We supply motion units to machine builders, who fit them into assembly, testing and packing machines.
We need a small electric slide table, which moves a tool or workpiece in a straight line under its own motor. It is a mid-priced product, at 3,000 a year.

1. Stroke is 50 mm, at up to 200 mm/s and 5 m/s².
2. It pushes with 55 N at its front face at any speed, and with 75 N for short moments at low speed.
3. Lying flat it carries 8 kg, which may sit right at the front end with the table fully out. Upright it carries 2 kg.
4. It returns to a taught position within 0.05 mm when it comes from the same side.
5. Retracted and without cables, it is at most 150 mm long, 80 mm wide and 60 mm high. Mass is at most 1.3 kg.
6. It fits our customers' mounting plates: two M6 threads underneath, 45 mm apart along the travel, and a hole and slot for 4 mm pins, 40 mm to the side of them. M5 bolts from above must fit the same two places.
7. Tooling fits on top with six M5 threads, in two rows 23 mm apart at 40 mm pitch, and 5 mm pins. At the front it fits with three M5 threads in line, 14 mm apart.
8. Supply is 24 V DC and 43 W running, through a separate controller that isn't part of this request. The controller needs position feedback. Cables leave at the rear and end in plugs.
9. It works indoors in dusty air, protected to IP5X.
10. A fitter can move the table without power, using a common hand tool.

# The design

**What the load asks**

The hardest case for the guide is 8 kg at the front face with the table fully out. If I fix the guide near the front of the body, the load hangs about 90 mm ahead of the guide's centre: 80 N x 0.09 m = 7.2 N m in pitch. Braking at 5 m/s² adds about 2.6 N m if the load's centre is 50 mm above the balls, since the rod holds it back 16 mm below them. For the drive, the cases are 55 N at full speed, 75 N at low speed, and 8 kg plus about 0.4 kg of moving parts at 5 m/s², which is 42 N.

**Folding the drive into 150 mm**

A motor in line with the screw is the simplest layout. But the front plate, the travel and the screw's bearings already take about 113 mm, and a 51.5 mm motor brings that to 165 mm before any coupling or encoder. So I lay the motor beside the screw, inside the body, and join the two at the rear with a toothed belt. Two 20-tooth pulleys and a 55-tooth GT2 belt put the shafts 35 mm apart. The body comes out 106 long, 72.5 wide and 37 high.

The screw has a lead of 5 mm, so 200 mm/s is 2,400 rpm. Half the lead would need 4,800 rpm, where a small stepper has little torque left. Twice the lead would raise the torque by more than half. A ball screw would nearly halve it, but costs more than this product needs if a sliding screw will do. At 50% efficiency each newton takes 5 / (2π x 0.5) = 1.59 N mm. With 3 N of seal drag:

- 55 N takes 58 x 1.59 = 92 N mm.
- 75 N takes 78 x 1.59 = 124 N mm.
- 8 kg at 5 m/s² takes about 86 N mm with the rotating parts, and 2 kg upright about 75.

A high-torque stepper 28 mm square gives about 135 N mm at low speed and 100 at 2,400 rpm. That leaves under a tenth for either push, so it isn't shown yet. A servo would give more margin at a higher price. I close the loop with a magnet on the motor's rear shaft and a Hall sensor on a small board, at 800 counts a turn, or 0.00625 mm a count.

The screw is hardened 420 stainless, 8 mm across with two starts, and runs in a phosphor bronze nut. The nut pushes a hollow rod, and the rod pushes the end plate. Two 625 bearings at the pulley end take the thrust. Their inner rings are clamped by a lock nut and their outer rings by a threaded M18 x 1 ring. The guide sets the rod's line, so the rod must not fight it: it floats 0.075 mm a side in its sintered bush, and the nut floats 0.15 mm on the screw.

There are no limit switches. The nut homes against a steel ring ahead of the bearings and backs off 1 mm. At the far end its head meets a cone in the body, 1 mm past the stroke. I estimate a full-speed crash at 1,800 N. On the cone's 22 mm² that is about 80 MPa, and 6063-T6 yields at about 170. But 212 N on a load 66 mm above the rod already makes the guide's 14 N m, so both stops need a buffer, which isn't in the model yet.

**A channel on balls**

A bought miniature rail with a plate on its carriage would just fit under 60 mm. But its ball rows stand only about 12 mm apart, and roll moment is carried by that width. I turn the guide round: a block 47 x 28 mm is bolted to the body, and the table is a steel channel that runs over it. The ball rows are then 28.5 mm apart, and the channel is the tooling surface as well. Its roof is 6.5 mm thick, enough for the M5 threads.

Each side has 36 balls of 3 mm, 16 of them in the loaded row. They return through a drilled passage in the block and turn round in acetal covers at its ends. The balls are chosen by gauge for 0.002 mm of preload. Table and block are 420 stainless, milled from flat bar, hardened to 55 HRC and ground. I have the raceways ground with flat wheels, two facets to a flank. I estimate that they bear about 14 N m in pitch and 29 in roll. Wheels dressed to the full arch would raise that several times, and that is the first upgrade if customers ask for more.

**Body, covers and cables**

At 3,000 a year an extrusion die pays. The motor pocket and cable way run through the whole section of 6063, and only seats, bores and threads are milled. The wall between the pocket and the guide's seat is 1.9 mm, but the guide bolts stand in the solid web between pocket and screw. The mounting holes are 5.3 mm right through with an M6 thread at the bottom, so an M5 bolt from above passes. Holes in the table and block let it in.

The end cover, pulley cover and encoder housing are moulded in glass-filled PBT. The end plate is milled aluminium, because it has threads, counterbores and pin holes on two faces. The motor plate is laser-cut steel. The screw, rod, nut and stop rings are turned.

Each cover squeezes a 1 mm nitrile gasket to 0.8 mm, and its skirt lands on the body to stop the squeeze there. Lips wipe the rod and both ends of the guide. Two 5 mm cables lie in the channel beside the motor and leave through a slit grommet, which goes on after the plugs are fitted. A cable tie behind the grommet takes a pull. No cable moves with the table. Behind a silicone cap, the screw ends in a 3 mm hexagon for a socket spanner.

**Order of assembly**

The guide is filled with balls on end in a jig and becomes a closed unit. The screw, bearings, nut and rod go in from the rear. The motor follows with its finished harness, and its belt slides straight over the open screw pulley. A force gauge draws the motor plate out with 20 N while two screws lock it. Then come the end cover and the pulley cover, the guide, the end plate and last the label. For service, the pulley cover comes off with two screws and gives access to the belt.

**Check against the brief**

1. Stroke: met, 50 mm with 1 mm to a stop at each end. Speed and acceleration: to be tested, 86 N mm of about 100.
2. Push: to be tested. 55 N at full speed takes 92 of about 100 N mm, and 75 N at low speed takes 124 of 135. These motor figures are typical for its class, so the maker's torque curve is needed, and a servo if it falls short.
3. Payload: lying flat, to be tested. The guide sees 7 to 10 N m against an estimated 14. Upright: missed, because the load can creep down without power. Lifting 2 kg takes 75 of 100 N mm, which is also to be tested.
4. Repeatability: to be tested. The encoder step is far finer than 0.05 mm.
5. Size and mass: to be checked with the brake and the stops' buffers. Without these they are 136.3 x 72.5 x 50.3 mm, with the grommet's nose, and 1.15 kg, which leaves 13.7 mm of length and 0.15 kg.
6. Mounting: met, with M6 threads 45 mm apart, pin holes 40 mm to their side, and 5.3 mm holes for M5 bolts from above.
7. Tooling: met, with six M5 at 23 x 40 mm and 5 mm pin holes on top, and three M5 14 mm apart at the front.
8. Supply: 24 V is met. Power is to be tested: the shaft takes 0.092 N m x 251 rad/s = 23 W, which leaves 20 W for losses and the brake's coil. Feedback, rear cables and plugs: met.
9. IP5X: to be tested, once the table's two 9.5 mm bolt holes and any unused M5 threads on top, which all open onto the guide between its lips, have plugs. The model has none.
10. Hand movement: to be checked with the brake, which must leave the 3 mm hexagon within reach.

Price: not costed. That needs quotes for motor, guide and die.

There are four more weak spots. I accept only the second, as the brief asks for return from the same side:

- The screw's lead angle is about 12 degrees, so it doesn't lock itself. Without power an upright load can creep down, onto the hand of someone clearing the machine below it. Before release the screw itself needs a spring-applied brake, which a fitter can release by hand. The model doesn't have this brake yet. The 2 kg and 0.4 kg of moving parts pull with 24 N, which is 19 N mm at the screw if friction doesn't help, so the brake should hold about 40. Still to be worked out are which brake does that in the length and mass that are left, how its coil is wired, and how the fitter reaches its release without letting dust in.
- The thread has about 0.06 mm of axial play, which shows when the direction reverses.
- The belt's 20 N is 10 N in each span. The peak torque needs a difference of 124 / 6.37 = 19.5 N between them, so the slack span is then almost loose. A jumped tooth puts the table 0.25 mm off, unseen by the motor's encoder, so the 20 N must be raised as far as the motor's shaft allows.
- The facet-ground raceways leave only a modest margin for moments above the payload's own. If they don't reach 14 N m, they need the full arch.

design.py (build123d, millimetres) builds the pieces and their assembly, and ends with product, the parts list, where each made piece names the folder of its shop programs. Its other words: bodies: what moves as one, the first standing still; joins: how the copies of a body hold; joints: a tree, each at 0 in the pose drawn; flexible: thin and springy; stops: copies that meet at the end of a range; couples: gears, screws, belts and cables; cables: drawn only; order: each copy with the way it comes from, and how far; show: about six seconds of the product at work; stands: false if it is held, hung or bolted down; mounted: what a wall, door or bench holds; in_place: wound, tied or threaded where it sits; carries: the load of its use; yearly: how many are made in a year; spec: the ratings, loads, sizes and flows of such a product; lead: screwed in along its way; drives: what moves each axis; tools: tool points with their payload. Part 1 of 2:

FILE: design.py
"""Electric slide table, high-rigidity type, size 16, 50 mm stroke, lying on its motor side.

Product frame: x from the body's front face to the rear, y from the mounting face to the table, z from the motor side up.
Pieces are built along their own Z; their X is the height (y) and their Y lies across (z).
"""
import math

from build123d import *


TAP_DRILL = {2: 1.6, 2.5: 2.05, 3: 2.5, 4: 3.3, 5: 4.2, 6: 5.1}
COARSE = {2: 0.4, 2.5: 0.45, 3: 0.5, 4: 0.7, 5: 0.8, 6: 1}
CLEARANCE = {2: 2.2, 2.5: 2.9, 3: 3.4, 4: 4.5, 5: 5.5}
LEAD_IN, ROOT_R = 0.3, 0.6
DRAFT = 1
SLOPE = math.tan(math.radians(DRAFT))

# Travel
STROKE, OVERTRAVEL = 50, 1

# Body profile
BODY_L, BODY_W, BODY_H = 106, 72.5, 37
NOTCH_H, NOTCH_W, BEVEL, EDGE_R = 3.7, 2.5, 2.7, 0.5
SIDE_LAND, SIDE_RECESS = 2.8, 0.3
PAD_H = 0.5
UNDER_RECESSES = [(10.5, 40), (55, 62)]
ROW = 47.5  # centre line of guide, table, bolts and mounting holes
ROD_AXIS = (24.5, 59.5)
PULLEY_DISTANCE = 35
MOTOR_AXIS = (BODY_H / 2, ROD_AXIS[1] - math.sqrt(PULLEY_DISTANCE**2 - (ROD_AXIS[0] - BODY_H / 2) ** 2))
POCKET_H, POCKET_FROM, POCKET_TO, POCKET_R = 29.2, 10, 41.2, 2  # motor pocket
POCKET_CROWN, POCKET_CROWN_H = 1.4, 8
CHANNEL_AT, CHANNEL_H, CHANNEL_FROM, CHANNEL_R = 16.5, 12, 2.5, 1  # cable way
VOID_AT, VOID_H, VOID_W = (8.75, 58.25), 8.5, 8.5  # lightening void

# Holes in the body
BOLTS_AT = [8.5, 28.5, 48.5]
BOLT_L, COUNTERBORE_D, COUNTERBORE_DEPTH = 35, 9.5, 5.4
MOUNTS_AT, MOUNT_THREAD, MOUNT_THROUGH = [18.5, 63.5], 12, 5.3
PIN_ROW, PIN_D, PIN_DEPTH, PIN_SLOT, PIN_EDGE = ROW - 40, 4, 4, 5, 0.2  # for ISO 2338 pins, 4 H9
SEAT_FLOOR, SEAT_RUN_OUT, SEAT_PLAY, SEAT_R = 35, 3.5, 0.05, 3  # the block is pushed against the wall on the label side as it is bolted
ROD_BORE = 14.5  # drilled from the solid in one set-up with the bearing seat
STOP_BORE, STOP_T, STOP_ANGLE = 12.4, 2, 118  # the land behind the bush, whose cone stops the nut
SCRAPER_D, SCRAPER_DEPTH = 17, 3
BUSH_BORE, BUSH_D, BUSH_L, BUSH_GRIP = 12, 16, 12, 0.04  # ISO 2795, s7 in an H7 seat
BEARING_BORE, BEARING_D, BEARING_W, BEARING_AT = 5, 16, 5, 88  # two 625
SCREW_INSET, SCREW_SIDE, SCREW_MIDDLE = 8, 5.6, 46  # cover screws
REAR_SCREWS_AT = [(BODY_H - SCREW_INSET, SCREW_SIDE), (SCREW_INSET, BODY_W - SCREW_SIDE)]
END_SCREWS_AT = REAR_SCREWS_AT + [(SCREW_INSET, SCREW_SIDE), (SCREW_INSET, SCREW_MIDDLE), (BODY_H - SCREW_INSET, SCREW_MIDDLE)]
END_SCREW_L, END_THREAD, COVER_THREAD, PLATE_THREAD = 6, 3.8, 7, 7.5

# Covers and gaskets
# Each cover's skirt lands on the body and stops the squeeze of its gasket, nitrile of 40 Shore A, at a fifth.
GASKET_T, GASKET_GAP, GASKET_RIM, GASKET_LAP, SKIRT, SEAL_LAND = 1, 0.8, 3, 0.2, 0.8, 0.7
END_COVER_T, END_COVER_R, COUNTERSINK_D = 3, 1, 5
SPIGOT_H, SPIGOT_WALL, SPIGOT_PLAY = 1, 1.2, 0.3
SCRAPER_RING, SCRAPER_GRIP, SCRAPER_SHOULDER = 1.4, 0.12, SPIGOT_H - 0.15  # it fills three quarters of its gland
SCRAPER_LIP, SCRAPER_WALL, SCRAPER_PRESS = 0.5, 0.8, 0.2  # the lip presses on the rod with about 3 N in all
COVER_DEPTH, COVER_WALL, COVER_R, COVER_EDGE_R = 16, 1.8, 6, 1.2
COVER_CUT, COVER_CUT_ANGLE, COVER_STEP = 10, 27, 1.3  # the slanted rear corners; the notch is wider by the step at the end
BOSS_D, BOSS_BORE, BOSS_FLOOR = 8.2, 5.4, 2.8
BELT_ROOM_D, BELT_ROOM_DEPTH = 14.8, 11.8  # the wall is relieved beside the screw pulley
CAP_HOLE, CAP_RECESS_D, CAP_RECESS, CAP_SEAT = 8, 10.6, 1.5, 1.2  # manual drive
CAP_D, CAP_T, CAP_NECK, CAP_BEAD, CAP_HOLLOW = 10, 1.2, 8.4, 9.2, 5.6
PRY_W, PRY_ANGLE, PRY_UNDER, PRY_GAP = 4, 30, 0.5, 0.6  # a ramp in the cover leads a nail under the cap's rim
CABLE_D, CABLE_PITCH, CABLE_Z, CABLE_BEND = 5, 5.6, 6.5, 15.5
GROMMET_H, GROMMET_W, GROMMET_R, GROMMET_NOSE = 14.6, 14.5, 2, 2.3  # flush on the motor side, on which the unit lies
GROMMET_BLOCK, GROMMET_LUG, GROMMET_SLIT = 10, 1, 1
TIE_W, TIE_T, TIE_HEAD, TIE_AT, TIE_PLAY = 2.5, 1, (5, 3.6, 4.7), 2.9, 0.3
LABEL_L, LABEL_H, LABEL_R, LABEL_T, LABEL_AT = 26, 12.5, 1, 0.1, 50

# Guide: heights are taken from the plane of the balls
BALL_PLANE, BALL_D, PRELOAD = 40.4, 3, 0.002  # the raceways are gauged and the balls, graded in steps of 0.001, chosen to this preload
RACE, TURN_R, PASSAGE_D, BALLS_IN_ROW, BALL_PITCH = 14.25, 2.5, 3.3, 16, 3.02
# This shop's flat wheels take each flank in two facets, which bear about 14 and 29; the payload at the extended end plate asks 7
ARCH_R, FACETS = 1.6, (40, 60)
ARCH_OFFSET = (ARCH_R - (BALL_D - PRELOAD) / 2) / math.sqrt(2)
RELIEF_W, TABLE_RELIEF, BLOCK_RELIEF = 1.2, 2.5, 1.8  # the groove between an arch's flanks, its floor from the line of the balls
ENTRY_D, ENTRY_ANGLE, CORNER_R = 3.6, 12, 0.5  # the block's raceways widen toward both ends
BLOCK_AT, BLOCK_L, BLOCK_W, BLOCK_TOP = 5, 47, 28, 3
BLOCK_BOTTOM = SEAT_FLOOR - BALL_PLANE
GUIDE_SCREW_AT, GUIDE_SCREW_THREAD = 5, 4.6
PEG_AT, PEG_D, PEG_L = (-2.1, 6.9), 1.5, 1
GUIDE_COVER_T, GUIDE_COVER_W, GUIDE_COVER_BOTTOM, GUIDE_COVER_FLOOR = 5, 28.3, -3.1, 1.4
SCOOP_FROM, SCOOP_PLAY = 3, 0.15
SPOOL_L, SPOOL_W, SPOOL_H, SPOOL_GRIP = 4.4, 3, 2, 0.04
LIP_T, LIP_H, LIP_FOOT, LIP_WALL, LIP_PRESS = 0.8, 2.2, 0.3, 0.9, 0.15  # nitrile of 70 Shore A: a lip presses with 1 to 2 N in all
SCRAPER_PLATE_T, SCRAPER_PLATE_IN, COLLAR_D, LIP_HOLE = 0.4, 1.4, 3.8, 4

# Table and end plate
TABLE_AT, TABLE_L, TABLE_W = -4.5, 116.5, 45
TABLE_TOP, TABLE_BOTTOM, TABLE_CHAMFER = 50.3 - BALL_PLANE, 37.5 - BALL_PLANE, 0.8
TABLE_ROOF, TABLE_INSIDE = 3.4, 29
TABLE_RECESS_W, TABLE_RECESS = 16, 0.3
END_PLATE_T = 7.5
WORK_HOLES_AT, WORK_ROW = [20 - END_PLATE_T + 40 * k for k in range(3)], 11.5
WORK_PIN_D, WORK_PIN_DEPTH, WORK_PIN_SLOT = 5, 5, 6  # for ISO 2338 pins
PLATE_SCREWS_AT, PLATE_SCREW_THREAD = [(5.3, side * 17.5) for side in (-1, 1)], 8
DOWELS_AT, DOWEL_D, DOWEL_L, DOWEL_DEPTH = [(6.6, side * 6) for side in (-1, 1)], 3, 10, 5.5  # ISO 8752 spring pins in drilled holes
DOWEL_WALL, DOWEL_TAPER, DOWEL_SLOT = 0.6, 0.6, 0.36
END_PLATE_EDGE = [(21, 70), (16, 64.8), (16, 54.3), (28, 43), (28, 33), (37.5, 25)]  # y and z, from the label side round
END_PLATE_R, M4_COUNTERBORE, M4_SINK, M5_SINK = 1, 7.5, 4.2, 5.2
TOOL_HOLES_AT = [(35.5 - BALL_PLANE, 14 * k) for k in (-1, 0, 1)]
ROD_IN_PLATE = (ROD_AXIS[0] - BALL_PLANE, ROD_AXIS[1] - ROW)

# Rod, nut and screw
LEAD, STARTS, SCREW_D, SCREW_ROOT, NUT_MINOR, NUT_MAJOR = 5, 2, 8, 6.2, 6.5, 8.3  # stub trapezoid
FLANK_ANGLE, GROOVE_TIP = 30, 1
ROD_D, ROD_INSIDE = 11.85, 9  # the guide sets the rod's line: it floats 0.07 a side in the bush, and the nut 0.15 on the screw
ROD_THREAD, FINE_PITCH, ROD_THREAD_L, ROD_MOUTH = 10, 0.5, 8, 1.2
SOCKET_D, SOCKET_T, SOCKET_FLATS, STUB_L, STUB_RUN_OUT = 11.8, 2.6, 10, 7, 1  # flats for a thin 10 mm spanner
NUT_D, NUT_L, NUT_FLATS, NUT_FLATS_L, NUT_CLEAR = 13.5, 9.5, 12, 4.5, 8.4
STOP_AT = SCRAPER_DEPTH + BUSH_L + STOP_T
NUT_AT = STOP_AT + STROKE + OVERTRAVEL
ROD_AT = TABLE_AT + SOCKET_T
ROD_L = NUT_AT - ROD_AT
SCREW_TIP, SCREW_RELIEF_D, SCREW_RELIEF_L, COLLAR_L = -75, 6, 5, 2.5  # from the bearing shoulder
TAIL_RELIEF_D, TAIL_RELIEF = 4.2, (9.5, 10.6)
TAIL_D, TAIL_PLAY, TAIL_FLAT_FROM, HEX_AF, HEX_L = 4, 0.02, 0.5, 3, 2.7  # for a 3 mm socket spanner
SHIM_D, SHIM_T, LOCK_NUT_AF, LOCK_NUT_T = 10, 0.5, 8, 2.7
ORIGIN_D, ORIGIN_FLANGE, ORIGIN_EDGE, ORIGIN_NOSE_D, ORIGIN_BORE = 15.95, 2.5, 0.1, 13.6, 10.5
ORIGIN_L = BEARING_AT - (NUT_AT + NUT_L + OVERTRAVEL)
STOPPER_THREAD, STOPPER_PITCH, STOPPER_L, STOPPER_NOSE, STOPPER_NOSE_D, STOPPER_BORE = 18, 1, 7.5, 3, 15.6, 12.6
STOPPER_SLOT, STOPPER_SLOT_DEPTH, STOPPER_TAPPED = 2.5, 1.5, 6.5

# Belt stage
TEETH, BELT_PITCH, BELT_W, BELT_BACK, BELT_LAND = 20, 2, 6, 0.38, 0.25
BELT_TOOTH = [(0.68, 0), (0.48, 0.47), (0.22, 0.7)]  # half a tooth: along the belt, below the land
BELT_ANGLE = math.degrees(math.atan2(ROD_AXIS[1] - MOTOR_AXIS[1], ROD_AXIS[0] - MOTOR_AXIS[0]))
PULLEY_D, GROOVE_R, GROOVE_DEPTH, TOOTH_R = 12.22, 0.555, 0.75, 0.15  # GT2
PULLEY_AT, PULLEY_HUB_D, PULLEY_HUB, PULLEY_FACE, FLANGE_T, SET_SCREW_L = BODY_L, 15, 4.5, 7, 1, 5
PULLEY_L = PULLEY_HUB + PULLEY_FACE
SET_SCREW_WAYS = [(1, 0, 0), (0, 1, 0)]  # one on the shaft's flat, one square to it
TAIL_FROM = PULLEY_AT - BEARING_AT
SCREW_END = TAIL_FROM + PULLEY_L + HEX_L

# Motor and its plate: NEMA 11
MOTOR_S, MOTOR_L, MOTOR_CHAMFER, MOTOR_FRONT, MOTOR_REAR = 28, 51.5, 2.5, 6, 8
MOTOR_HOLES, MOTOR_PILOT, MOTOR_SHAFT, MOTOR_FLAT, ROTOR_D = 23, 22, 5, 2, 16
SHAFT_FRONT, SHAFT_FLAT_L, SHAFT_REAR, REAR_PILOT, OUTLET_L, MOTOR_THREAD, REAR_THREAD = 15, 12, 5.5, 13, 7, 3.7, 4.5
PLATE_T, PLATE_H, PLATE_FROM, PLATE_TO, PLATE_R, PLATE_BORE = 2, 32, 9.7, 47.7, 3, MOTOR_PILOT + 0.3
PLATE_SLIDE, PLATE_TAKE_UP, PLATE_PLAY = 1.5, 0.7, 0.25  # slid in, it slackens the belt; slid out, it tensions it
TENSION_SCREWS_AT = [(8.5, 44.3), (23, 45.3)]  # one beside the belt, one between its spans
HOOK_D, HOOK_AT = 2, 13.9  # a force gauge's pin draws the plate out with 20 N while the screws are tightened
RECESS_H, RECESS_FROM, RECESS_TO, RECESS_DEPTH = PLATE_H + 2 * PLATE_PLAY, PLATE_FROM - PLATE_TAKE_UP, PLATE_TO + PLATE_SLIDE + 0.1, PLATE_T + 0.5
MOTOR_AT, MOTOR_PULLEY_BORE = BODY_L - RECESS_DEPTH, MOTOR_SHAFT + 0.01

# Encoder
HUB_D, HUB_L, HUB_GRIP, MAGNET_D, MAGNET_T = 9, 8.5, 5, 6, 2.5
HUB_BORE, HUB_VENT, MAGNET_SEAT = MOTOR_SHAFT + 0.03, 3, MAGNET_D + 0.12
HOUSING_S, HOUSING_H, HOUSING_WALL, ENCODER_HOLES = 27.6, 11, 1.3, 19
BOARD_T, BOARD_R, BOARD_HOLE = 1.6, 4, 2.7
HEADER_AT, HEADER_L, HEADER_W, HEADER_H, PLUG_OUT, PLUG_GRIP = 9.6, 13.9, 4.5, 6, 2, 0.04  # JST PH, six ways
BOARD_AT = MOTOR_AT - MOTOR_L - HOUSING_H

# Connector sleeve, lying behind the table
SLEEVE_L, SLEEVE_S, SLEEVE_WALL, SLEEVE_NECK, SLEEVE_FLARE = 65, 22, 1.2, 15, 37
SLEEVE_AT = (88, 80, SLEEVE_S / 2)

ON_BASE = (Align.CENTER, Align.CENTER, Align.MIN)


def facing(normal, points):
    """Places on a face that looks along normal."""
    return Locations(*[Plane(point, z_dir=normal) for point in points])


def tapped_hole(size, depth):
    """A blind thread, drilled two pitches deeper."""
    Hole(size / 2, depth)
    Hole(TAP_DRILL[size] / 2, depth + 2 * COARSE[size])


def led_in_hole(d, depth):
    """A flat-bottomed bore with a chamfer at its mouth."""
    hanging = (Align.CENTER, Align.CENTER, Align.MAX)
    Cylinder(d / 2, depth, align=hanging, mode=Mode.SUBTRACT)
    Cone(d / 2, d / 2 + LEAD_IN, LEAD_IN, align=hanging, mode=Mode.SUBTRACT)


def turned(outline):
    """A section of radii and lengths, ready to revolve about Z."""
    with BuildSketch(Plane.XZ) as section:
        Polygon(*outline, align=None)
    return section.sketch


def sleeve_outline(bore, outside, length, edge=LEAD_IN):
    """The section of a plain ring with broken edges."""
    a, b = bore / 2, outside / 2
    return [(a + edge, 0), (b - edge, 0), (b, edge), (b, length - edge), (b - edge, length), (a + edge, length), (a, length - edge), (a, edge)]


# ---------------------------------------------------------------- body

def corner_outline(floor=0, inset=0):
    """The four notched and bevelled corners, as lists of points with their radius; floor trims top and bottom."""
    mitre = inset * math.tan(math.pi / 8)
    corner = [(floor + inset, NOTCH_W + BEVEL - floor + mitre, 0), (BEVEL + mitre, NOTCH_W + inset, 0),
              (NOTCH_H + inset, NOTCH_W + inset, inset), (NOTCH_H + inset, inset, max(EDGE_R - inset, 0))]
    return [corner, [(BODY_H - x, y, r) for x, y, r in corner[::-1]],
            [(BODY_H - x, BODY_W - y, r) for x, y, r in corner], [(x, BODY_W - y, r) for x, y, r in corner[::-1]]]


def body_outline():
    """The extruded section: recessed sides, and three pads on the underside."""
    a, b, c, d = corner_outline()
    land = NOTCH_H + SIDE_LAND
    side = [(land, 0, 0), (land + SIDE_RECESS, SIDE_RECESS, 0), (BODY_H - land - SIDE_RECESS, SIDE_RECESS, 0), (BODY_H - land, 0, 0)]
    under = [p for low, high in UNDER_RECESSES[::-1] for p in [(0, high, 0), (PAD_H, high - PAD_H, 0), (PAD_H, low + PAD_H, 0), (0, low, 0)]]
    return a + side + b + c + [(x, BODY_W - y, r) for x, y, r in side[::-1]] + d + under


def cover_outline(inset=0):
    """The section of both covers; inset by the skirt, that of their gaskets."""
    return [point for corner in corner_outline(PAD_H, inset) for point in corner]


def pocket_outline():
    """The motor pocket with the cable way on its outer side."""
    low, high = (BODY_H - POCKET_H) / 2, (BODY_H + POCKET_H) / 2
    near, far = CHANNEL_AT - CHANNEL_H / 2, CHANNEL_AT + CHANNEL_H / 2
    crown = [(BODY_H / 2 + POCKET_CROWN_H, POCKET_TO, 2), (BODY_H / 2 + POCKET_CROWN_H / 2, POCKET_TO + POCKET_CROWN, 6)]
    return [(low, POCKET_FROM, POCKET_R), (near, POCKET_FROM, CHANNEL_R), (near, CHANNEL_FROM, CHANNEL_R), (far, CHANNEL_FROM, CHANNEL_R),
            (far, POCKET_FROM, CHANNEL_R), (high, POCKET_FROM, POCKET_R), (high, POCKET_TO, POCKET_R),
            *crown, *[(BODY_H - x, y, r) for x, y, r in crown[::-1]], (low, POCKET_TO, POCKET_R)]


def box_outline(centre, high, wide, radius):
    return [(centre[0] + a * high / 2, centre[1] + b * wide / 2, radius) for a, b in ((-1, -1), (1, -1), (1, 1), (-1, 1))]


def rounded(outline):
    """A sketch through corners (x, y, radius)."""
    with BuildSketch() as shape:
        Polygon(*[(x, y) for x, y, _ in outline], align=None)
        for x, y, radius in outline:
            if radius:
                fillet(shape.vertices().sort_by_distance((x, y, 0))[0], radius)
    return shape.sketch


def stop_rise(across):
    """How far the stop's cone has risen at that diameter."""
    return (across - STOP_BORE) / 2 / math.tan(math.radians(STOP_ANGLE / 2))


def make_body():
    with BuildPart() as body:
        with BuildSketch():
            add(rounded(body_outline()))
            add(rounded(pocket_outline()), mode=Mode.SUBTRACT)
            add(rounded(box_outline(VOID_AT, VOID_H, VOID_W, POCKET_R)), mode=Mode.SUBTRACT)
            with Locations(ROD_AXIS):
                Circle(STOP_BORE / 2, mode=Mode.SUBTRACT)
        extrude(amount=BODY_L)
        # underside: guide bolts, mounting holes, pin hole and slot
        with facing((-1, 0, 0), [(0, ROW, z) for z in BOLTS_AT]):
            CounterBoreHole(CLEARANCE[5] / 2, COUNTERBORE_D / 2, COUNTERBORE_DEPTH, BODY_H)
            CounterSinkHole(1, COUNTERBORE_D / 2 + 0.2, 3, 90)
        with facing((-1, 0, 0), [(0, ROW, z) for z in MOUNTS_AT]):
            CounterSinkHole(3, 3 + LEAD_IN, MOUNT_THREAD, 90)
        with BuildSketch(Plane.YZ):
            with Locations((PIN_ROW, MOUNTS_AT[0])):
                Circle(PIN_D / 2)
            with Locations((PIN_ROW, MOUNTS_AT[1])):
                SlotOverall(PIN_SLOT, PIN_D, rotation=90)
        extrude(amount=PIN_DEPTH, mode=Mode.SUBTRACT)
        chamfer(body.edges(Select.LAST).group_by(Axis.X)[0], PIN_EDGE)
        # top: seat of the guide block, and counterbores for M5 bolts from above
        with BuildSketch(Plane.YZ.offset(SEAT_FLOOR)):
            with Locations((ROW, BLOCK_AT + BLOCK_L / 2)):
                RectangleRounded(BLOCK_W + SEAT_PLAY, BLOCK_L + 2 * SEAT_RUN_OUT, SEAT_R)
        extrude(amount=BODY_H - SEAT_FLOOR, mode=Mode.SUBTRACT)
        chamfer(body.edges(Select.LAST).group_by(Axis.X)[-1], LEAD_IN)
        with facing((1, 0, 0), [(BODY_H, ROW, z) for z in MOUNTS_AT]):
            CounterBoreHole(MOUNT_THROUGH / 2, COUNTERBORE_D / 2, COUNTERBORE_DEPTH, BODY_H)
        # front: seats of scraper and bush
        with facing((0, 0, -1), [(*ROD_AXIS, 0)]):
            CounterSinkHole(SCRAPER_D / 2, SCRAPER_D / 2 + LEAD_IN, SCRAPER_DEPTH, 90)
        with facing((0, 0, -1), [(*ROD_AXIS, SCRAPER_DEPTH)]):
            led_in_hole(BUSH_D, BUSH_L)
        with facing((0, 0, -1), [(*at, 0) for at in END_SCREWS_AT]):
            tapped_hole(2.5, END_THREAD)
        # rear: stopper thread, bearing seat, the nut's bore down to its stop, and the recess in which the motor plate slides
        mouth, shoulder = BEARING_AT + 2 * BEARING_W, BEARING_AT - ORIGIN_FLANGE
        with Locations((*ROD_AXIS, BODY_L)):
            led_in_hole(STOPPER_THREAD, STOPPER_TAPPED)
            Hole((STOPPER_THREAD - STOPPER_PITCH) / 2, BODY_L - mouth)
        with Locations((*ROD_AXIS, mouth)):
            led_in_hole(BEARING_D, mouth - shoulder)
        with Locations((*ROD_AXIS, shoulder)):
            led_in_hole(ROD_BORE, shoulder - STOP_AT - stop_rise(ROD_BORE))
        with Locations((*ROD_AXIS, STOP_AT)):
            Cone(STOP_BORE / 2, ROD_BORE / 2, stop_rise(ROD_BORE), align=ON_BASE, mode=Mode.SUBTRACT)
        with BuildSketch(Plane.XY.offset(MOTOR_AT)):
            with Locations((BODY_H / 2, (RECESS_FROM + RECESS_TO) / 2)):
                RectangleRounded(RECESS_H, RECESS_TO - RECESS_FROM, PLATE_R)
        extrude(amount=RECESS_DEPTH, mode=Mode.SUBTRACT)
        with Locations(*[(*at, MOTOR_AT) for at in TENSION_SCREWS_AT]):
            tapped_hole(3, PLATE_THREAD)
        with Locations(*[(*at, BODY_L) for at in REAR_SCREWS_AT]):
            tapped_hole(2.5, COVER_THREAD)
    return body.part


def make_label():
    with BuildPart() as label:
        with BuildSketch():
            RectangleRounded(LABEL_L, LABEL_H, LABEL_R)
        extrude(amount=LABEL_T)
    return label.part


# ---------------------------------------------------------------- covers and seals

def pocket_window(less=0):
    """The motor pocket's plain part, which the end cover's spigot enters."""
    return box_outline((BODY_H / 2, (POCKET_FROM + POCKET_TO) / 2), POCKET_H - 2 * less, POCKET_TO - POCKET_FROM - 2 * less, max(POCKET_R - less, 0.6))


def make_end_cover():
    """Z = 0 is the face on the body; the outside lies toward -Z."""
    with BuildPart() as cover:
        extrude(rounded(cover_outline()), amount=END_COVER_T, dir=(0, 0, -1))
        with BuildSketch(Plane.XZ):  # rounds the two long outer edges
            with Locations((BODY_H / 2, 0)):
                RectangleRounded(BODY_H - 2 * PAD_H, 2 * END_COVER_T, END_COVER_R)
        extrude(amount=BODY_W, both=True, mode=Mode.INTERSECT)
        with BuildSketch(Plane.YZ):  # and the two short ones
            with Locations((BODY_W / 2, 0)):
                RectangleRounded(BODY_W, 2 * END_COVER_T, END_COVER_R)
        extrude(amount=BODY_H, both=True, mode=Mode.INTERSECT)
        extrude(rounded(cover_outline(SKIRT)), amount=GASKET_GAP, dir=(0, 0, -1), mode=Mode.SUBTRACT)
        with BuildSketch():  # relieved, so that only a narrow land and a pad at each screw press the gasket
            add(rounded(cover_outline(SKIRT + SEAL_LAND)))
            with Locations(*END_SCREWS_AT):
                Circle(COUNTERSINK_D / 2, mode=Mode.SUBTRACT)
        extrude(amount=GASKET_T, dir=(0, 0, -1), mode=Mode.SUBTRACT)
        with BuildSketch(Plane.XY.offset(-GASKET_T)):  # spigots: one in the motor pocket, one on the rod scraper
            add(rounded(pocket_window(SPIGOT_PLAY)))
            add(rounded(pocket_window(SPIGOT_PLAY + SPIGOT_WALL)), mode=Mode.SUBTRACT)
            with Locations(ROD_AXIS):
                Circle(SCRAPER_D / 2 - SPIGOT_PLAY)
                Circle(SCRAPER_D / 2 - SPIGOT_PLAY - SPIGOT_WALL, mode=Mode.SUBTRACT)
        extrude(amount=GASKET_T + SPIGOT_H, dir=(0, 0, 1))
        chamfer(cover.edges().group_by(Axis.Z)[-1], LEAD_IN)
        floors = cover.faces().filter_by(Plane.XY).group_by(Axis.Z)[1]
        fillet([edge for floor in floors if not floor.inner_wires() for edge in floor.edges()], ROOT_R)
        with facing((0, 0, -1), [(*ROD_AXIS, -END_COVER_T)]):
            CounterSinkHole(BUSH_BORE / 2 + 0.4, BUSH_BORE / 2 + 0.4 + LEAD_IN, END_COVER_T, 90)
        with facing((0, 0, -1), [(*at, -END_COVER_T) for at in END_SCREWS_AT]):
            CounterSinkHole(CLEARANCE[2.5] / 2, COUNTERSINK_D / 2, END_COVER_T, 90)
    return cover.part


def end_gasket_holes():
    """Centres and diameters; the largest grips the spigot round the rod."""
    return [(*ROD_AXIS, SCRAPER_D - 2 * SPIGOT_PLAY - GASKET_LAP), *[(*at, GASKET_RIM) for at in END_SCREWS_AT]]


def make_end_gasket():
    with BuildPart() as gasket:
        with BuildSketch():
            add(rounded(cover_outline(SKIRT)))
            add(rounded(pocket_window(GASKET_LAP)), mode=Mode.SUBTRACT)
            for x, y, across in end_gasket_holes():
                with Locations((x, y)):
                    Circle(across / 2, mode=Mode.SUBTRACT)
        extrude(amount=GASKET_T)
    return gasket.part


def pulley_gasket_window():
    """Clears the cables, the screw heads, the belt stage and the cover's locating rib."""
    rim, step = SKIRT + GASKET_RIM, POCKET_FROM + GASKET_LAP
    low, high, top = PAD_H + rim, BODY_H - PAD_H - rim, BODY_W - rim
    near, far = CHANNEL_AT - CHANNEL_H / 2, CHANNEL_AT + CHANNEL_H / 2
    void_x, void_y = VOID_AT[0] + VOID_H / 2, VOID_AT[1] + VOID_W / 2 - GASKET_LAP
    return [(x, y, 1) for x, y in [(low, step), (near, step), (near, rim), (far, rim), (far, step), (high, step),
                                   (high, top - 4.5), (high - 4.5, top), (void_x, top), (void_x, void_y), (low, void_y)]]


def make_pulley_gasket():
    with BuildPart() as gasket:
        with BuildSketch():
            add(rounded(cover_outline(SKIRT)))
            add(rounded(pulley_gasket_window()), mode=Mode.SUBTRACT)
            with Locations(*REAR_SCREWS_AT):
                Circle(GASKET_RIM / 2, mode=Mode.SUBTRACT)
        extrude(amount=GASKET_T)
    return gasket.part


def cover_plan(inset, step=0):
    """The pulley cover as the mounting face sees it, inset all round; it runs on past the rim."""
    cut, below = math.radians(COVER_CUT_ANGLE), -8
    end, knee = COVER_DEPTH - inset - step, COVER_CUT + inset * math.tan(cut / 2)
    shoulder = (end - (knee - inset) * math.tan(cut)) / (1 - SLOPE * math.tan(cut))
    half = [(inset + below * SLOPE, below, 0), (inset + shoulder * SLOPE, shoulder, COVER_R - inset), (knee, end, COVER_R - inset)]
    return Plane.YZ * rounded(half + [(BODY_W - y, z, r) for y, z, r in half[::-1]])


def cover_tier(inset, height_from, step=0):
    """One tier of the pulley cover, with draft on its flat sides."""
    with BuildPart() as tier:
        extrude(cover_plan(inset, step), amount=BODY_H, dir=(1, 0, 0))
        with BuildSketch(Plane.XZ):
            low, high = [(height_from + z * SLOPE, z) for z in (-10, 20)]
            Polygon(low, (BODY_H - low[0], low[1]), (BODY_H - high[0], high[1]), high, align=None)
        extrude(amount=2 * BODY_W, both=True, mode=Mode.INTERSECT)
    return tier.part


def cover_form(inset):
    """The pulley cover as a solid: a rounded middle tier and a bevelled outer one, which carry the body's notch round the end."""
    rims = lambda part: [e for f in part.faces().filter_by(lambda f: abs(f.normal_at().X) > 0.99) for e in f.edges() if e.center().Z > -7]
    with BuildPart() as middle:
        add(cover_tier(inset, NOTCH_H + inset))
        fillet(rims(middle.part), max(COVER_EDGE_R - inset, ROOT_R))
    with BuildPart() as form:
        add(cover_tier(NOTCH_W + inset, PAD_H + inset, COVER_STEP))
        chamfer(rims(form.part), BEVEL - PAD_H - inset * (2 - math.sqrt(2)))
        add(middle.part)
        split(bisect_by=Plane.XY, keep=Keep.TOP)
    return form.part


def grommet_prism(more, wide, radius):
    """From the motor side to that width and from the rim outward, grown by more toward the mounting face and the table; with draft."""
    with BuildPart() as prism:
        with BuildSketch():
            with Locations((CHANNEL_AT, 0)):
                RectangleRounded(GROMMET_H + 2 * more, 2 * wide, radius)
        extrude(amount=COVER_DEPTH + GROMMET_NOSE + 1, taper=DRAFT)
    return prism.part


def grommet_notch():
    """Narrower than the grommet by its slit."""
    return grommet_prism(-GROMMET_SLIT / 2, GROMMET_W - LEAD_IN, GROMMET_R)


def pry_ramp():
    """From the floor of the cap's recess up to the cover's face."""
    foot, run = ROD_AXIS[1] - CAP_D / 2, CAP_RECESS / math.tan(math.radians(PRY_ANGLE))
    with BuildPart() as ramp:
        with BuildSketch(Plane.YZ.offset(ROD_AXIS[0])):
            Polygon((foot - run, COVER_DEPTH), (foot, COVER_DEPTH - CAP_RECESS), (ROD_AXIS[1], COVER_DEPTH - CAP_RECESS), (ROD_AXIS[1], COVER_DEPTH), align=None)
        extrude(amount=PRY_W / 2, both=True)
    return ramp.part


def make_pulley_cover():
    """Z = 0 is the face on the body. Its notch is open to the rim, so it goes on over the finished harness, and closes the grommet on the cables."""
    rib_tip, cap_floor = -SPIGOT_H, COVER_DEPTH - CAP_RECESS
    with BuildPart() as ribs:  # a cross whose tip enters the body's void and locates the cover
        with BuildSketch(Plane.XY.offset(rib_tip)):
            with Locations(VOID_AT):
                Rectangle(VOID_H - 2 * SPIGOT_PLAY, 1)
                Rectangle(1, VOID_W - 2 * SPIGOT_PLAY)
        extrude(amount=COVER_DEPTH - rib_tip, taper=-DRAFT / 2)
    with BuildPart() as room:
        add(cover_form(COVER_WALL))
        with Locations(ROD_AXIS):
            Cone(BELT_ROOM_D / 2 + BELT_ROOM_DEPTH * SLOPE, BELT_ROOM_D / 2, BELT_ROOM_DEPTH, align=ON_BASE)
        add(ribs.part, mode=Mode.SUBTRACT)
        with BuildSketch():  # webs from the cross to the wall and to the screw well
            with Locations(VOID_AT):
                Rectangle(VOID_AT[0], 1, align=(Align.MAX, Align.CENTER))
                Rectangle(1, VOID_W, align=(Align.CENTER, Align.MIN))
        extrude(amount=COVER_DEPTH, taper=-DRAFT, mode=Mode.SUBTRACT)
        with Locations(*REAR_SCREWS_AT):
            Cone(BOSS_D / 2, BOSS_D / 2 + COVER_DEPTH * SLOPE, COVER_DEPTH, align=ON_BASE, mode=Mode.SUBTRACT)
        with Locations((*ROD_AXIS, cap_floor - CAP_SEAT)):
            Cone(CAP_RECESS_D / 2 + 1, CAP_RECESS_D / 2 + 2.5, CAP_RECESS + CAP_SEAT, align=ON_BASE, mode=Mode.SUBTRACT)
    with BuildPart() as cover:
        add(cover_form(0))
        add(room.part, mode=Mode.SUBTRACT)
        extrude(rounded(cover_outline(SKIRT)), amount=GASKET_GAP, dir=(0, 0, 1), mode=Mode.SUBTRACT)
        add(split(ribs.part, Plane.XY.offset(GASKET_GAP), Keep.BOTTOM, mode=Mode.PRIVATE))
        with Locations(*[(*at, BOSS_FLOOR) for at in REAR_SCREWS_AT]):
            Cone(BOSS_BORE / 2, BOSS_BORE / 2 + COVER_DEPTH * SLOPE, COVER_DEPTH, align=ON_BASE, mode=Mode.SUBTRACT)
            Hole(CLEARANCE[2.5] / 2, BOSS_FLOOR)
        with Locations((*ROD_AXIS, COVER_DEPTH)):
            CounterBoreHole(CAP_HOLE / 2, CAP_RECESS_D / 2, CAP_RECESS, CAP_RECESS + CAP_SEAT)
        add(pry_ramp(), mode=Mode.SUBTRACT)
        add(grommet_notch(), mode=Mode.SUBTRACT)
    return cover.part


def grommet_hollow():
    """The room behind the grommet's flap, that of gasket and cable tie, the two holes and the slit between them."""
    with BuildPart() as hollow:
        extrude(cover_plan(COVER_WALL), amount=BODY_H, dir=(1, 0, 0))
        split(bisect_by=Plane((0, GROMMET_BLOCK, 0), z_dir=(0, 1, -SLOPE)), keep=Keep.TOP)
        extrude(rounded(cover_outline(SKIRT)), amount=GASKET_GAP, dir=(0, 0, 1))
        with BuildSketch():
            with Locations((CHANNEL_AT, CABLE_Z - CABLE_D / 2 - TIE_T - TIE_PLAY)):
                RectangleRounded(CABLE_PITCH + CABLE_D + 2 * (TIE_T + TIE_PLAY), GROMMET_W, CABLE_D / 2, align=(Align.CENTER, Align.MIN))
        extrude(amount=TIE_AT + TIE_W / 2, taper=DRAFT)
        with BuildSketch():
            with Locations(*[(CHANNEL_AT + side * CABLE_PITCH / 2, CABLE_Z) for side in (-1, 1)]):
                Circle(CABLE_D / 2 + 0.1)
            with Locations((CHANNEL_AT, CABLE_Z - CABLE_D / 4)):
                Rectangle(GROMMET_SLIT + 0.3, GROMMET_W, align=(Align.CENTER, Align.MIN))
        extrude(amount=COVER_DEPTH + GROMMET_NOSE, taper=DRAFT / 2)
    return hollow.part


def make_grommet():
    """It wraps the cover's corner, and opens at its slit like a book to take the cables. Its lugs are trapped between cover and gasket; the cable tie bears on its inner face."""
    with BuildPart() as lugs:
        add(grommet_prism(GROMMET_LUG, GROMMET_W, GROMMET_R))
        extrude(cover_plan(COVER_WALL), amount=BODY_H, dir=(1, 0, 0), mode=Mode.INTERSECT)
    with BuildPart() as grommet:
        add(grommet_prism(0, GROMMET_W, GROMMET_R))
        extrude(cover_plan(-GROMMET_NOSE), amount=BODY_H, dir=(1, 0, 0), mode=Mode.INTERSECT)
        split(bisect_by=Plane((0, 0, 0), z_dir=(0, 1, -SLOPE)), keep=Keep.TOP)
        add(lugs.part)
        add(grommet_hollow(), mode=Mode.SUBTRACT)
    return grommet.part


def make_cable_tie():
    """Drawn tight round both cables, its tail cut off; Z = 0 is the middle of the strap."""
    with BuildPart() as tie:
        with BuildSketch():
            SlotCenterToCenter(CABLE_PITCH, CABLE_D + 2 * TIE_T)
            SlotCenterToCenter(CABLE_PITCH, CABLE_D, mode=Mode.SUBTRACT)
        extrude(amount=TIE_W / 2, both=True)
        with Locations((0, CABLE_D / 2 + TIE_T)):
            Box(*TIE_HEAD, align=(Align.CENTER, Align.MIN, Align.CENTER))
    return tie.part


def make_cap():
    """Z = 0 is the underside of its head, whose rim stands clear; the bead snaps behind the cover's wall."""
    neck, bead, r = -CAP_SEAT, -CAP_SEAT - 1.2, CAP_D / 2
    with BuildPart() as cap:
        revolve(turned([(0, CAP_T), (r, CAP_T), (r, PRY_GAP), (r - PRY_UNDER, PRY_GAP), (r - PRY_UNDER, 0), (CAP_NECK / 2, 0), (CAP_NECK / 2, neck),
                        (CAP_BEAD / 2, neck - 0.1), (CAP_BEAD / 2, neck - 0.4), (CAP_HOLE / 2 - 0.3, bead), (CAP_HOLLOW / 2, bead), (CAP_HOLLOW / 2, 0), (0, 0)]), Axis.Z)
    return cap.part


def make_rod_scraper():
    """Z = 0 is the body's front face. The end cover holds its ring; only the lip, which leans outward, touches the rod."""
    outside, lip = SCRAPER_D / 2 + SCRAPER_GRIP, ROD_D / 2 - SCRAPER_PRESS
    root, heel = lip + LEAD_IN, outside - SCRAPER_RING
    with BuildPart() as scraper:
        revolve(turned([(lip, -SCRAPER_LIP), (lip + SCRAPER_WALL, -SCRAPER_LIP), (root + SCRAPER_WALL, SCRAPER_SHOULDER), (outside, SCRAPER_SHOULDER),
                        (outside, SCRAPER_DEPTH - LEAD_IN), (outside - LEAD_IN, SCRAPER_DEPTH), (heel, SCRAPER_DEPTH), (heel, SCRAPER_DEPTH - SCRAPER_WALL),
                        (root, SCRAPER_SHOULDER)]), Axis.Z)
    return scraper.part


def sleeve_form(wall):
    """The sleeve's inside, grown by wall."""
    neck_w, neck_h = CABLE_PITCH + CABLE_D + 0.4, CABLE_D + 0.4
    inside = SLEEVE_S - 2 * SLEEVE_WALL
    mouth_draft, neck_draft = 2 * SLOPE * (SLEEVE_L - SLEEVE_FLARE), 2 * SLOPE * SLEEVE_NECK
    stations = [(0, neck_w, neck_h, 2.4), (SLEEVE_NECK, neck_w + neck_draft, neck_h + neck_draft, 2.4 + neck_draft / 2),
                (SLEEVE_FLARE, inside - mouth_draft, inside - mouth_draft, 3 - mouth_draft / 2), (SLEEVE_L, inside, inside, 3)]
    with BuildPart() as form:
        for z, wide, high, radius in stations:
            with BuildSketch(Plane.XY.offset(z)):
                RectangleRounded(wide + 2 * wall, high + 2 * wall, radius + wall)
        loft(ruled=True)
    return form.part


def make_sleeve():
    """A soft boot over both plugs; Z = 0 is its neck."""
    with BuildPart() as sleeve:
        add(sleeve_form(SLEEVE_WALL))
        add(sleeve_form(0), mode=Mode.SUBTRACT)
    return sleeve.part


# ---------------------------------------------------------------- guide, table and end plate

def both_sides(half):
    return half + [(x, -y, r) for x, y, r in half[::-1]]


def arch_centres(way):
    """The centres of an arch's two flanks; way is 1 in the table and -1 in the block."""
    return [(s * ARCH_OFFSET, RACE - way * ARCH_OFFSET) for s in (-1, 1)]


def raceways(way, relief):
    """Both gothic arches, each with the groove between its flanks."""
    with BuildSketch() as arches:
        for centre, mode in zip(arch_centres(way), (Mode.ADD, Mode.INTERSECT)):
            with Locations(centre):
                Circle(ARCH_R, mode=mode)
        with Locations((0, RACE + way * relief / 2)):
            Rectangle(RELIEF_W, relief)
        mirror(about=Plane.XZ)
    return arches.sketch


def make_table():
    """X = 0 is the plane of the balls, Y = 0 the centre line, Z = 0 the front."""
    side, wall = TABLE_W / 2, TABLE_INSIDE / 2
    with BuildPart() as table:
        with BuildSketch():
            add(rounded(both_sides([
                (TABLE_TOP - TABLE_RECESS, TABLE_RECESS_W / 2, 0), (TABLE_TOP, TABLE_RECESS_W / 2, 0), (TABLE_TOP, side - TABLE_CHAMFER, 0),
                (TABLE_TOP - TABLE_CHAMFER, side, 0), (TABLE_BOTTOM + LEAD_IN, side, 0), (TABLE_BOTTOM, side - LEAD_IN, 0),
                (TABLE_BOTTOM, wall, 0), (TABLE_ROOF, wall, CORNER_R)])))
            add(raceways(1, TABLE_RELIEF), mode=Mode.SUBTRACT)
        extrude(amount=TABLE_L, dir=(0, 0, 1))
        with facing((1, 0, 0), [(TABLE_TOP, s * WORK_ROW, z) for z in WORK_HOLES_AT for s in (-1, 1)]):
            CounterSinkHole(5 / 2, 5 / 2 + LEAD_IN, TABLE_TOP - TABLE_ROOF, 90)
        with facing((1, 0, 0), [(TABLE_TOP - TABLE_RECESS, 0, z - TABLE_AT) for z in MOUNTS_AT]):  # the way in for bolts from above
            CounterSinkHole(COUNTERBORE_D / 2, COUNTERBORE_D / 2 + LEAD_IN, TABLE_TOP - TABLE_ROOF, 90)
        with BuildSketch(Plane.YZ.offset(TABLE_TOP - TABLE_RECESS)):
            with Locations((0, WORK_HOLES_AT[0])):
                Circle(WORK_PIN_D / 2)
            with Locations((0, WORK_HOLES_AT[1])):
                SlotOverall(WORK_PIN_SLOT, WORK_PIN_D, rotation=90)
        extrude(amount=-WORK_PIN_DEPTH, mode=Mode.SUBTRACT)
        fillet(table.edges(Select.LAST).group_by(Axis.X)[0], CORNER_R)
        with facing((0, 0, -1), PLATE_SCREWS_AT):
            tapped_hole(4, PLATE_SCREW_THREAD)
        with facing((0, 0, -1), DOWELS_AT):
            CounterSinkHole(DOWEL_D / 2, DOWEL_D / 2 + LEAD_IN, DOWEL_DEPTH, 90)
    return table.part


def end_plate_outline():
    side = TABLE_W / 2
    return ([(TABLE_TOP - TABLE_CHAMFER, -side, 0), (TABLE_TOP, TABLE_CHAMFER - side, 0), (TABLE_TOP, side - TABLE_CHAMFER, 0), (TABLE_TOP - TABLE_CHAMFER, side, 0)]
            + [(y - BALL_PLANE, z - ROW, 4.5 if k == 3 else END_PLATE_R) for k, (y, z) in enumerate(END_PLATE_EDGE)])


def make_end_plate():
    """The table's X and Y; Z = 0 is the face on the table, the front lies toward -Z."""
    with BuildPart() as plate:
        extrude(rounded(end_plate_outline()), amount=END_PLATE_T, dir=(0, 0, -1))
        chamfer(plate.edges().group_by(Axis.Z)[0] + plate.edges().group_by(Axis.Z)[-1], LEAD_IN)
        with facing((0, 0, -1), [(*at, -END_PLATE_T) for at in PLATE_SCREWS_AT]):
            CounterBoreHole(CLEARANCE[4] / 2, M4_COUNTERBORE / 2, M4_SINK, END_PLATE_T)
        with facing((0, 0, -1), [(*ROD_IN_PLATE, -END_PLATE_T)]):
            CounterBoreHole(CLEARANCE[5] / 2, COUNTERBORE_D / 2, M5_SINK, END_PLATE_T)
        with facing((0, 0, -1), [(*at, -END_PLATE_T) for at in TOOL_HOLES_AT]):
            CounterSinkHole(5 / 2, 5 / 2 + LEAD_IN, END_PLATE_T, 90)
        with Locations(*DOWELS_AT):
            CounterSinkHole(DOWEL_D / 2, DOWEL_D / 2 + LEAD_IN, DOWEL_DEPTH, 90)
    return plate.part


def entry_length(throat):
    """How far in the funnel that eases the balls into the preload has narrowed to that diameter."""
    return (ENTRY_D - throat) / 2 / math.tan(math.radians(ENTRY_ANGLE))


def make_guide_block():
    """The table's X and Y; Z = 0 is its front end."""
    side, throat = BLOCK_W / 2, BALL_D - 0.1
    with BuildPart() as block:
        with BuildSketch():
            add(rounded(both_sides([(BLOCK_TOP, side, 0), (BLOCK_BOTTOM + LEAD_IN, side, 0), (BLOCK_BOTTOM, side - LEAD_IN, 0)])))
            add(raceways(-1, BLOCK_RELIEF), mode=Mode.SUBTRACT)
            with Locations(*[(0, s * (RACE - 2 * TURN_R)) for s in (-1, 1)]):  # return passages
                Circle(PASSAGE_D / 2, mode=Mode.SUBTRACT)
        extrude(amount=BLOCK_L, dir=(0, 0, 1))
        with facing((-1, 0, 0), [(BLOCK_BOTTOM, 0, z - BLOCK_AT) for z in BOLTS_AT]):
            Hole(5 / 2)
        with facing((-1, 0, 0), [(BLOCK_BOTTOM, 0, MOUNTS_AT[0] - BLOCK_AT)]):
            Hole(COUNTERBORE_D / 2)
        for z, way in ((0, -1), (BLOCK_L, 1)):
            with facing((0, 0, -way), [(0, s * RACE, z) for s in (-1, 1)]):
                Cone(ENTRY_D / 2, throat / 2, entry_length(throat), align=ON_BASE, mode=Mode.SUBTRACT)
            with facing((0, 0, way), [(0, s * GUIDE_SCREW_AT, z) for s in (-1, 1)]):
                tapped_hole(2, GUIDE_SCREW_THREAD)
            with facing((0, 0, way), [(PEG_AT[0], s * PEG_AT[1], z) for s in (-1, 1)]):
                Hole(PEG_D / 2 + 0.05, PEG_L + 0.3)
    return block.part


def ball_turn():
    """The room that balls and return guide take in one turn, about X."""
    with BuildPart() as turn:
        with BuildSketch():
            with Locations((0, TURN_R)):
                Circle(PASSAGE_D / 2)
            Rectangle(PASSAGE_D, TURN_R, align=(Align.CENTER, Align.MIN))
        revolve(axis=Axis.X, revolution_arc=180)
        Box(SPOOL_L, SPOOL_W, SPOOL_H, align=ON_BASE)
    return turn.part


def make_guide_cover():
    """The table's X and Y; Z = 0 is the face on the block.

    Each turn's outer wall runs on to that face as a finger in the groove of the table's raceway. Its tip lies outside the
    balls' path, so they meet no edge and run up the curve.
    """
    with BuildPart() as cover:
        with BuildSketch(Plane.XY.offset(GUIDE_COVER_T)):
            with Locations(((BLOCK_TOP + GUIDE_COVER_BOTTOM) / 2, 0)):
                Rectangle(BLOCK_TOP - GUIDE_COVER_BOTTOM, GUIDE_COVER_W)
            Rectangle(RELIEF_W - 2 * SCOOP_PLAY, 2 * (RACE + TABLE_RELIEF - SCOOP_PLAY))  # the fingers
        extrude(amount=-GUIDE_COVER_T, taper=DRAFT / 2)
        with BuildSketch(Plane.XY.offset(GUIDE_COVER_T)):  # their roots fill the raceways
            SlotCenterToCenter(2 * RACE, BALL_D - 2 * SCOOP_PLAY, rotation=90)
        extrude(amount=SCOOP_FROM - GUIDE_COVER_T)
        with Locations(*[(0, s * (RACE - TURN_R)) for s in (-1, 1)]):
            add(ball_turn(), mode=Mode.SUBTRACT)
        with BuildSketch(Plane.XY.offset(GUIDE_COVER_T)):  # cored under the scraper
            RectangleRounded(PASSAGE_D, GUIDE_SCREW_AT, 1)
        extrude(amount=GUIDE_COVER_FLOOR - GUIDE_COVER_T, taper=DRAFT, mode=Mode.SUBTRACT)
        fillet(cover.edges(Select.LAST).group_by(Axis.Z)[0], ROOT_R)
        with Locations(*[(0, s * GUIDE_SCREW_AT, GUIDE_COVER_T) for s in (-1, 1)]):  # collars carry the screws' force past the rubber lip
            Cylinder(COLLAR_D / 2, LIP_T, align=ON_BASE)
            Hole(CLEARANCE[2] / 2)
        with Locations(*[(PEG_AT[0], s * PEG_AT[1], -PEG_L) for s in (-1, 1)]):
            Cone(PEG_D / 2 - 0.1, PEG_D / 2, PEG_L, align=ON_BASE)
    return cover.part


def make_return_guide():
    """The inner wall of a turn about X; Z = 0 is the face on the block. Its square cheeks are pressed into the guide cover and shut the turn's balls in."""
    with BuildPart() as spool:
        Box(SPOOL_L + SPOOL_GRIP, SPOOL_W + SPOOL_GRIP, SPOOL_H, align=ON_BASE)
        chamfer(spool.edges().group_by(Axis.Z)[-1].filter_by(Axis.X), LEAD_IN)
        Torus(TURN_R, PASSAGE_D / 2, rotation=(0, 90, 0), mode=Mode.SUBTRACT)
    return spool.part


def scraper_section(less, z, bottom=TABLE_BOTTOM):
    """The table's channel and raceways at that height, drawn in by less."""
    wall, top, crest = TABLE_INSIDE / 2 - less, TABLE_ROOF - less, RACE + BALL_D / 2 - less
    mouth = math.sqrt((BALL_D / 2 - min(less, LIP_FOOT)) ** 2 - (TABLE_INSIDE / 2 - RACE - min(less, LIP_FOOT)) ** 2)
    with BuildSketch(Plane.XY.offset(z)) as section:
        with BuildLine():
            for s in (-1, 1):
                FilletPolyline((top, 0), (top, s * wall), (mouth, s * wall), radius=CORNER_R)
                ThreePointArc((mouth, s * wall), (0, s * crest), (-mouth, s * wall))
                Line((-mouth, s * wall), (bottom, s * wall))
            Line((bottom, -wall), (bottom, wall))
        make_face()
    return section.sketch


def lip_hollow():
    """The room inside the lip, open toward the body."""
    with BuildPart() as hollow:
        loft([scraper_section(LIP_FOOT + LIP_WALL, LIP_T, TABLE_BOTTOM - 1), scraper_section(LIP_WALL - LIP_PRESS, LIP_H, TABLE_BOTTOM - 1)], ruled=True)
    return hollow.part


def make_scraper_lip():
    """A pad that stays clear of the table, and on it a lip that leans outward and folds back from roof, walls and raceways."""
    with BuildPart() as lip:
        loft([scraper_section(LIP_FOOT, LIP_T), scraper_section(-LIP_PRESS, LIP_H)], ruled=True)
        add(lip_hollow(), mode=Mode.SUBTRACT)
        extrude(scraper_section(LIP_FOOT, 0), amount=LIP_T, dir=(0, 0, 1))
        with Locations(*[(0, s * GUIDE_SCREW_AT, LIP_T) for s in (-1, 1)]):
            Hole(LIP_HOLE / 2, LIP_T)
    return lip.part


def scraper_plate_outline():
    wall = TABLE_INSIDE / 2 - SCRAPER_PLATE_IN
    return both_sides([(TABLE_ROOF - SCRAPER_PLATE_IN, wall, CORNER_R), (TABLE_BOTTOM, wall, CORNER_R)])


def make_scraper_plate():
    with BuildPart() as plate:
        with BuildSketch():
            add(rounded(scraper_plate_outline()))
            with Locations(*[(0, s * GUIDE_SCREW_AT) for s in (-1, 1)]):
                Circle(CLEARANCE[2] / 2, mode=Mode.SUBTRACT)
        extrude(amount=SCRAPER_PLATE_T, dir=(0, 0, 1))
    return plate.part


# ---------------------------------------------------------------- screw drive

def thread_groove(root, mouth):
    """One turn of one start, from its root radius to the mouth radius."""
    half = GROOVE_TIP / 2 + abs(mouth - root) * math.tan(math.radians(FLANK_ANGLE / 2))
    with BuildPart() as groove:
        with BuildLine() as path:
            Helix(LEAD, LEAD, root)
        sweep(turned([(root, -GROOVE_TIP / 2), (mouth, -half), (mouth, half), (root, GROOVE_TIP / 2)]), path.line, is_frenet=True)
    return groove.part

def lead_screw_outline():
    """Radii and lengths from the tip to the tail."""
    r, relief, journal, tail = SCREW_D / 2, SCREW_RELIEF_D / 2, BEARING_BORE / 2, (TAIL_D - TAIL_PLAY) / 2
    thread_end = -COLLAR_L - SCREW_RELIEF_L
    return [(relief, SCREW_TIP), (r, SCREW_TIP + 1), (r, thread_end - 1), (relief, thread_end), (relief, -COLLAR_L), (r, -COLLAR_L), (r, 0),
            (journal, 0), (journal, TAIL_RELIEF[0]), (TAIL_RELIEF_D / 2, TAIL_RELIEF[0]), (TAIL_RELIEF_D / 2, TAIL_RELIEF[1]), (journal, TAIL_RELIEF[1]),
            (journal, TAIL_FROM - 0.2), (journal - 0.2, TAIL_FROM), (tail, TAIL_FROM), (tail, SCREW_END - LEAD_IN), (tail - LEAD_IN, SCREW_END)]


def make_lead_screw():
    groove, pitch = thread_groove(SCREW_ROOT / 2, SCREW_D / 2 + 0.2), LEAD / STARTS
    with BuildPart() as thread:
        outline = lead_screw_outline()
        revolve(turned([(0, SCREW_TIP), *outline[:4], (0, outline[3][1])]), Axis.Z)
        for k in range(-2, round((outline[3][1] - SCREW_TIP) / pitch) + 1):
            with Locations((0, 0, SCREW_TIP + k * pitch)):
                add(groove, mode=Mode.SUBTRACT)
    with BuildPart() as screw:
        revolve(turned([(0, outline[3][1]), *outline[3:], (0, SCREW_END)]), Axis.Z)
        with Locations((HEX_AF / 2, 0, TAIL_FROM + TAIL_FLAT_FROM)):  # flat for the set screw
            Box(TAIL_D, TAIL_D, SCREW_END, align=(Align.MIN, Align.CENTER, Align.MIN), mode=Mode.SUBTRACT)
        with BuildSketch(Plane.XY.offset(SCREW_END)):  # manual drive
            Circle(TAIL_D)
            RegularPolygon(HEX_AF / 2, 6, major_radius=False, rotation=30, mode=Mode.SUBTRACT)
        extrude(amount=-HEX_L, mode=Mode.SUBTRACT)
        add(thread.part)
    return screw.part


def make_nut():
    """Z = 0 is the shoulder on the rod. The head stays clear of the body's bore; its cone meets the stop there."""
    groove, pitch = thread_groove(NUT_MAJOR / 2, NUT_MINOR / 2 - 0.2), LEAD / STARTS
    r, stub = NUT_D / 2, ROD_THREAD / 2
    with BuildPart() as nut:
        revolve(turned([(NUT_CLEAR / 2, -STUB_L), (stub - LEAD_IN, -STUB_L), (stub, LEAD_IN - STUB_L), (stub, 0), (STOP_BORE / 2, 0), (r, stop_rise(NUT_D)), (r, NUT_L - LEAD_IN),
                        (r - LEAD_IN, NUT_L), (NUT_CLEAR / 2, NUT_L), (NUT_MINOR / 2, NUT_L - 1), (NUT_MINOR / 2, 1), (NUT_CLEAR / 2, 0)]), Axis.Z)
        for k in range(-2, round(NUT_L / pitch) + 1):
            with Locations((0, 0, k * pitch)):
                add(groove, mode=Mode.SUBTRACT)
        with Locations(*[(s * (NUT_FLATS + 2) / 2, 0, NUT_L - NUT_FLATS_L) for s in (-1, 1)]):
            Box(2, NUT_D, NUT_FLATS_L, align=ON_BASE, mode=Mode.SUBTRACT)
    return nut.part


def make_rod():
    with BuildPart() as rod:
        Cylinder(ROD_D / 2, ROD_L, align=ON_BASE)
        chamfer(rod.edges().filter_by(GeomType.CIRCLE), LEAD_IN)
        Hole(ROD_INSIDE / 2)
        for z, way in ((0, -1), (ROD_L, 1)):
            with facing((0, 0, way), [(0, 0, z)]):
                CounterSinkHole(ROD_THREAD / 2, ROD_THREAD / 2 + LEAD_IN, ROD_THREAD_L, 2 * math.degrees(math.atan(LEAD_IN / ROD_MOUTH)))
                Hole((ROD_THREAD - FINE_PITCH) / 2, ROD_THREAD_L + 1.5)
    return rod.part


def make_socket():
    """Z = 0 is the face on the end plate."""
    r, stub, end = SOCKET_D / 2, ROD_THREAD / 2, SOCKET_T + STUB_L
    with BuildPart() as socket:
        revolve(turned([(2.5 + LEAD_IN, 0), (r - LEAD_IN, 0), (r, LEAD_IN), (r, SOCKET_T), (stub, SOCKET_T), (stub, end - LEAD_IN), (stub - LEAD_IN, end),
                        (2.5, end), (2.5, LEAD_IN)]), Axis.Z)
        with Locations(*[(s * (SOCKET_FLATS + 2) / 2, 0, 0) for s in (-1, 1)]):
            Box(2, SOCKET_D, SOCKET_T, align=ON_BASE, mode=Mode.SUBTRACT)
    return socket.part


def make_origin_stopper():
    """Z = 0 is the face on the bearing; the nut homes against its nose."""
    r, nose, bore = ORIGIN_D / 2, ORIGIN_NOSE_D / 2, ORIGIN_BORE / 2
    with BuildPart() as stopper:
        revolve(turned([(bore, -ORIGIN_L), (nose - LEAD_IN, -ORIGIN_L), (nose, LEAD_IN - ORIGIN_L), (nose, -ORIGIN_FLANGE), (r - ORIGIN_EDGE, -ORIGIN_FLANGE),
                        (r, ORIGIN_EDGE - ORIGIN_FLANGE), (r, 0), (bore, 0)]), Axis.Z)
    return stopper.part


def make_bearing_stopper():
    """Z = 0 is the face on the bearing; four slots take a castle spanner."""
    r, nose, bore = STOPPER_THREAD / 2, STOPPER_NOSE_D / 2, STOPPER_BORE / 2
    with BuildPart() as stopper:
        revolve(turned([(bore, 0), (nose - LEAD_IN, 0), (nose, LEAD_IN), (nose, STOPPER_NOSE), (r - 0.6, STOPPER_NOSE), (r, STOPPER_NOSE + 0.6),
                        (r, STOPPER_L), (bore, STOPPER_L)]), Axis.Z)
        with BuildSketch(Plane.XY.offset(STOPPER_L)):
            Rectangle(2 * STOPPER_THREAD, STOPPER_SLOT)
            Rectangle(STOPPER_SLOT, 2 * STOPPER_THREAD)
        extrude(amount=-STOPPER_SLOT_DEPTH, mode=Mode.SUBTRACT)
    return stopper.part


# ---------------------------------------------------------------- belt stage

def pulley(bore, flanged):
    """Z = 0 is the end of the hub, which guides the belt's inner edge; a tooth and the first set screw lie on +X."""
    with BuildPart() as wheel:
        Cylinder(PULLEY_HUB_D / 2, PULLEY_HUB, align=ON_BASE)
        with BuildSketch(Plane.XY.offset(PULLEY_HUB)) as teeth:
            Circle(PULLEY_D / 2)
            with PolarLocations(PULLEY_D / 2 - GROOVE_DEPTH + GROOVE_R, TEETH, 180 / TEETH):
                Circle(GROOVE_R, mode=Mode.SUBTRACT)
            fillet(teeth.vertices().filter_by(lambda v: math.hypot(v.X, v.Y) > PULLEY_D / 2 - 0.01 and abs(v.Y) > 0.01), TOOTH_R)
        extrude(amount=PULLEY_FACE)
        if flanged:
            with Locations((0, 0, PULLEY_L)):
                Cylinder(PULLEY_HUB_D / 2, FLANGE_T, align=ON_BASE)
        with facing((0, 0, -1), [(0, 0, 0)]):
            led_in_hole(bore, PULLEY_L + FLANGE_T)
        for way in SET_SCREW_WAYS:
            with facing(way, [set_screw_at(way, PULLEY_HUB_D / 2)]):
                Hole(3 / 2, PULLEY_HUB_D / 2)
    return wheel.part


def set_screw_at(way, radius):
    return (way[0] * radius, way[1] * radius, PULLEY_HUB / 2)


def make_motor_pulley():
    return pulley(MOTOR_PULLEY_BORE, True)


def make_screw_pulley():
    """Open toward the rear, so that the belt slides straight on."""
    return pulley(TAIL_D, False)
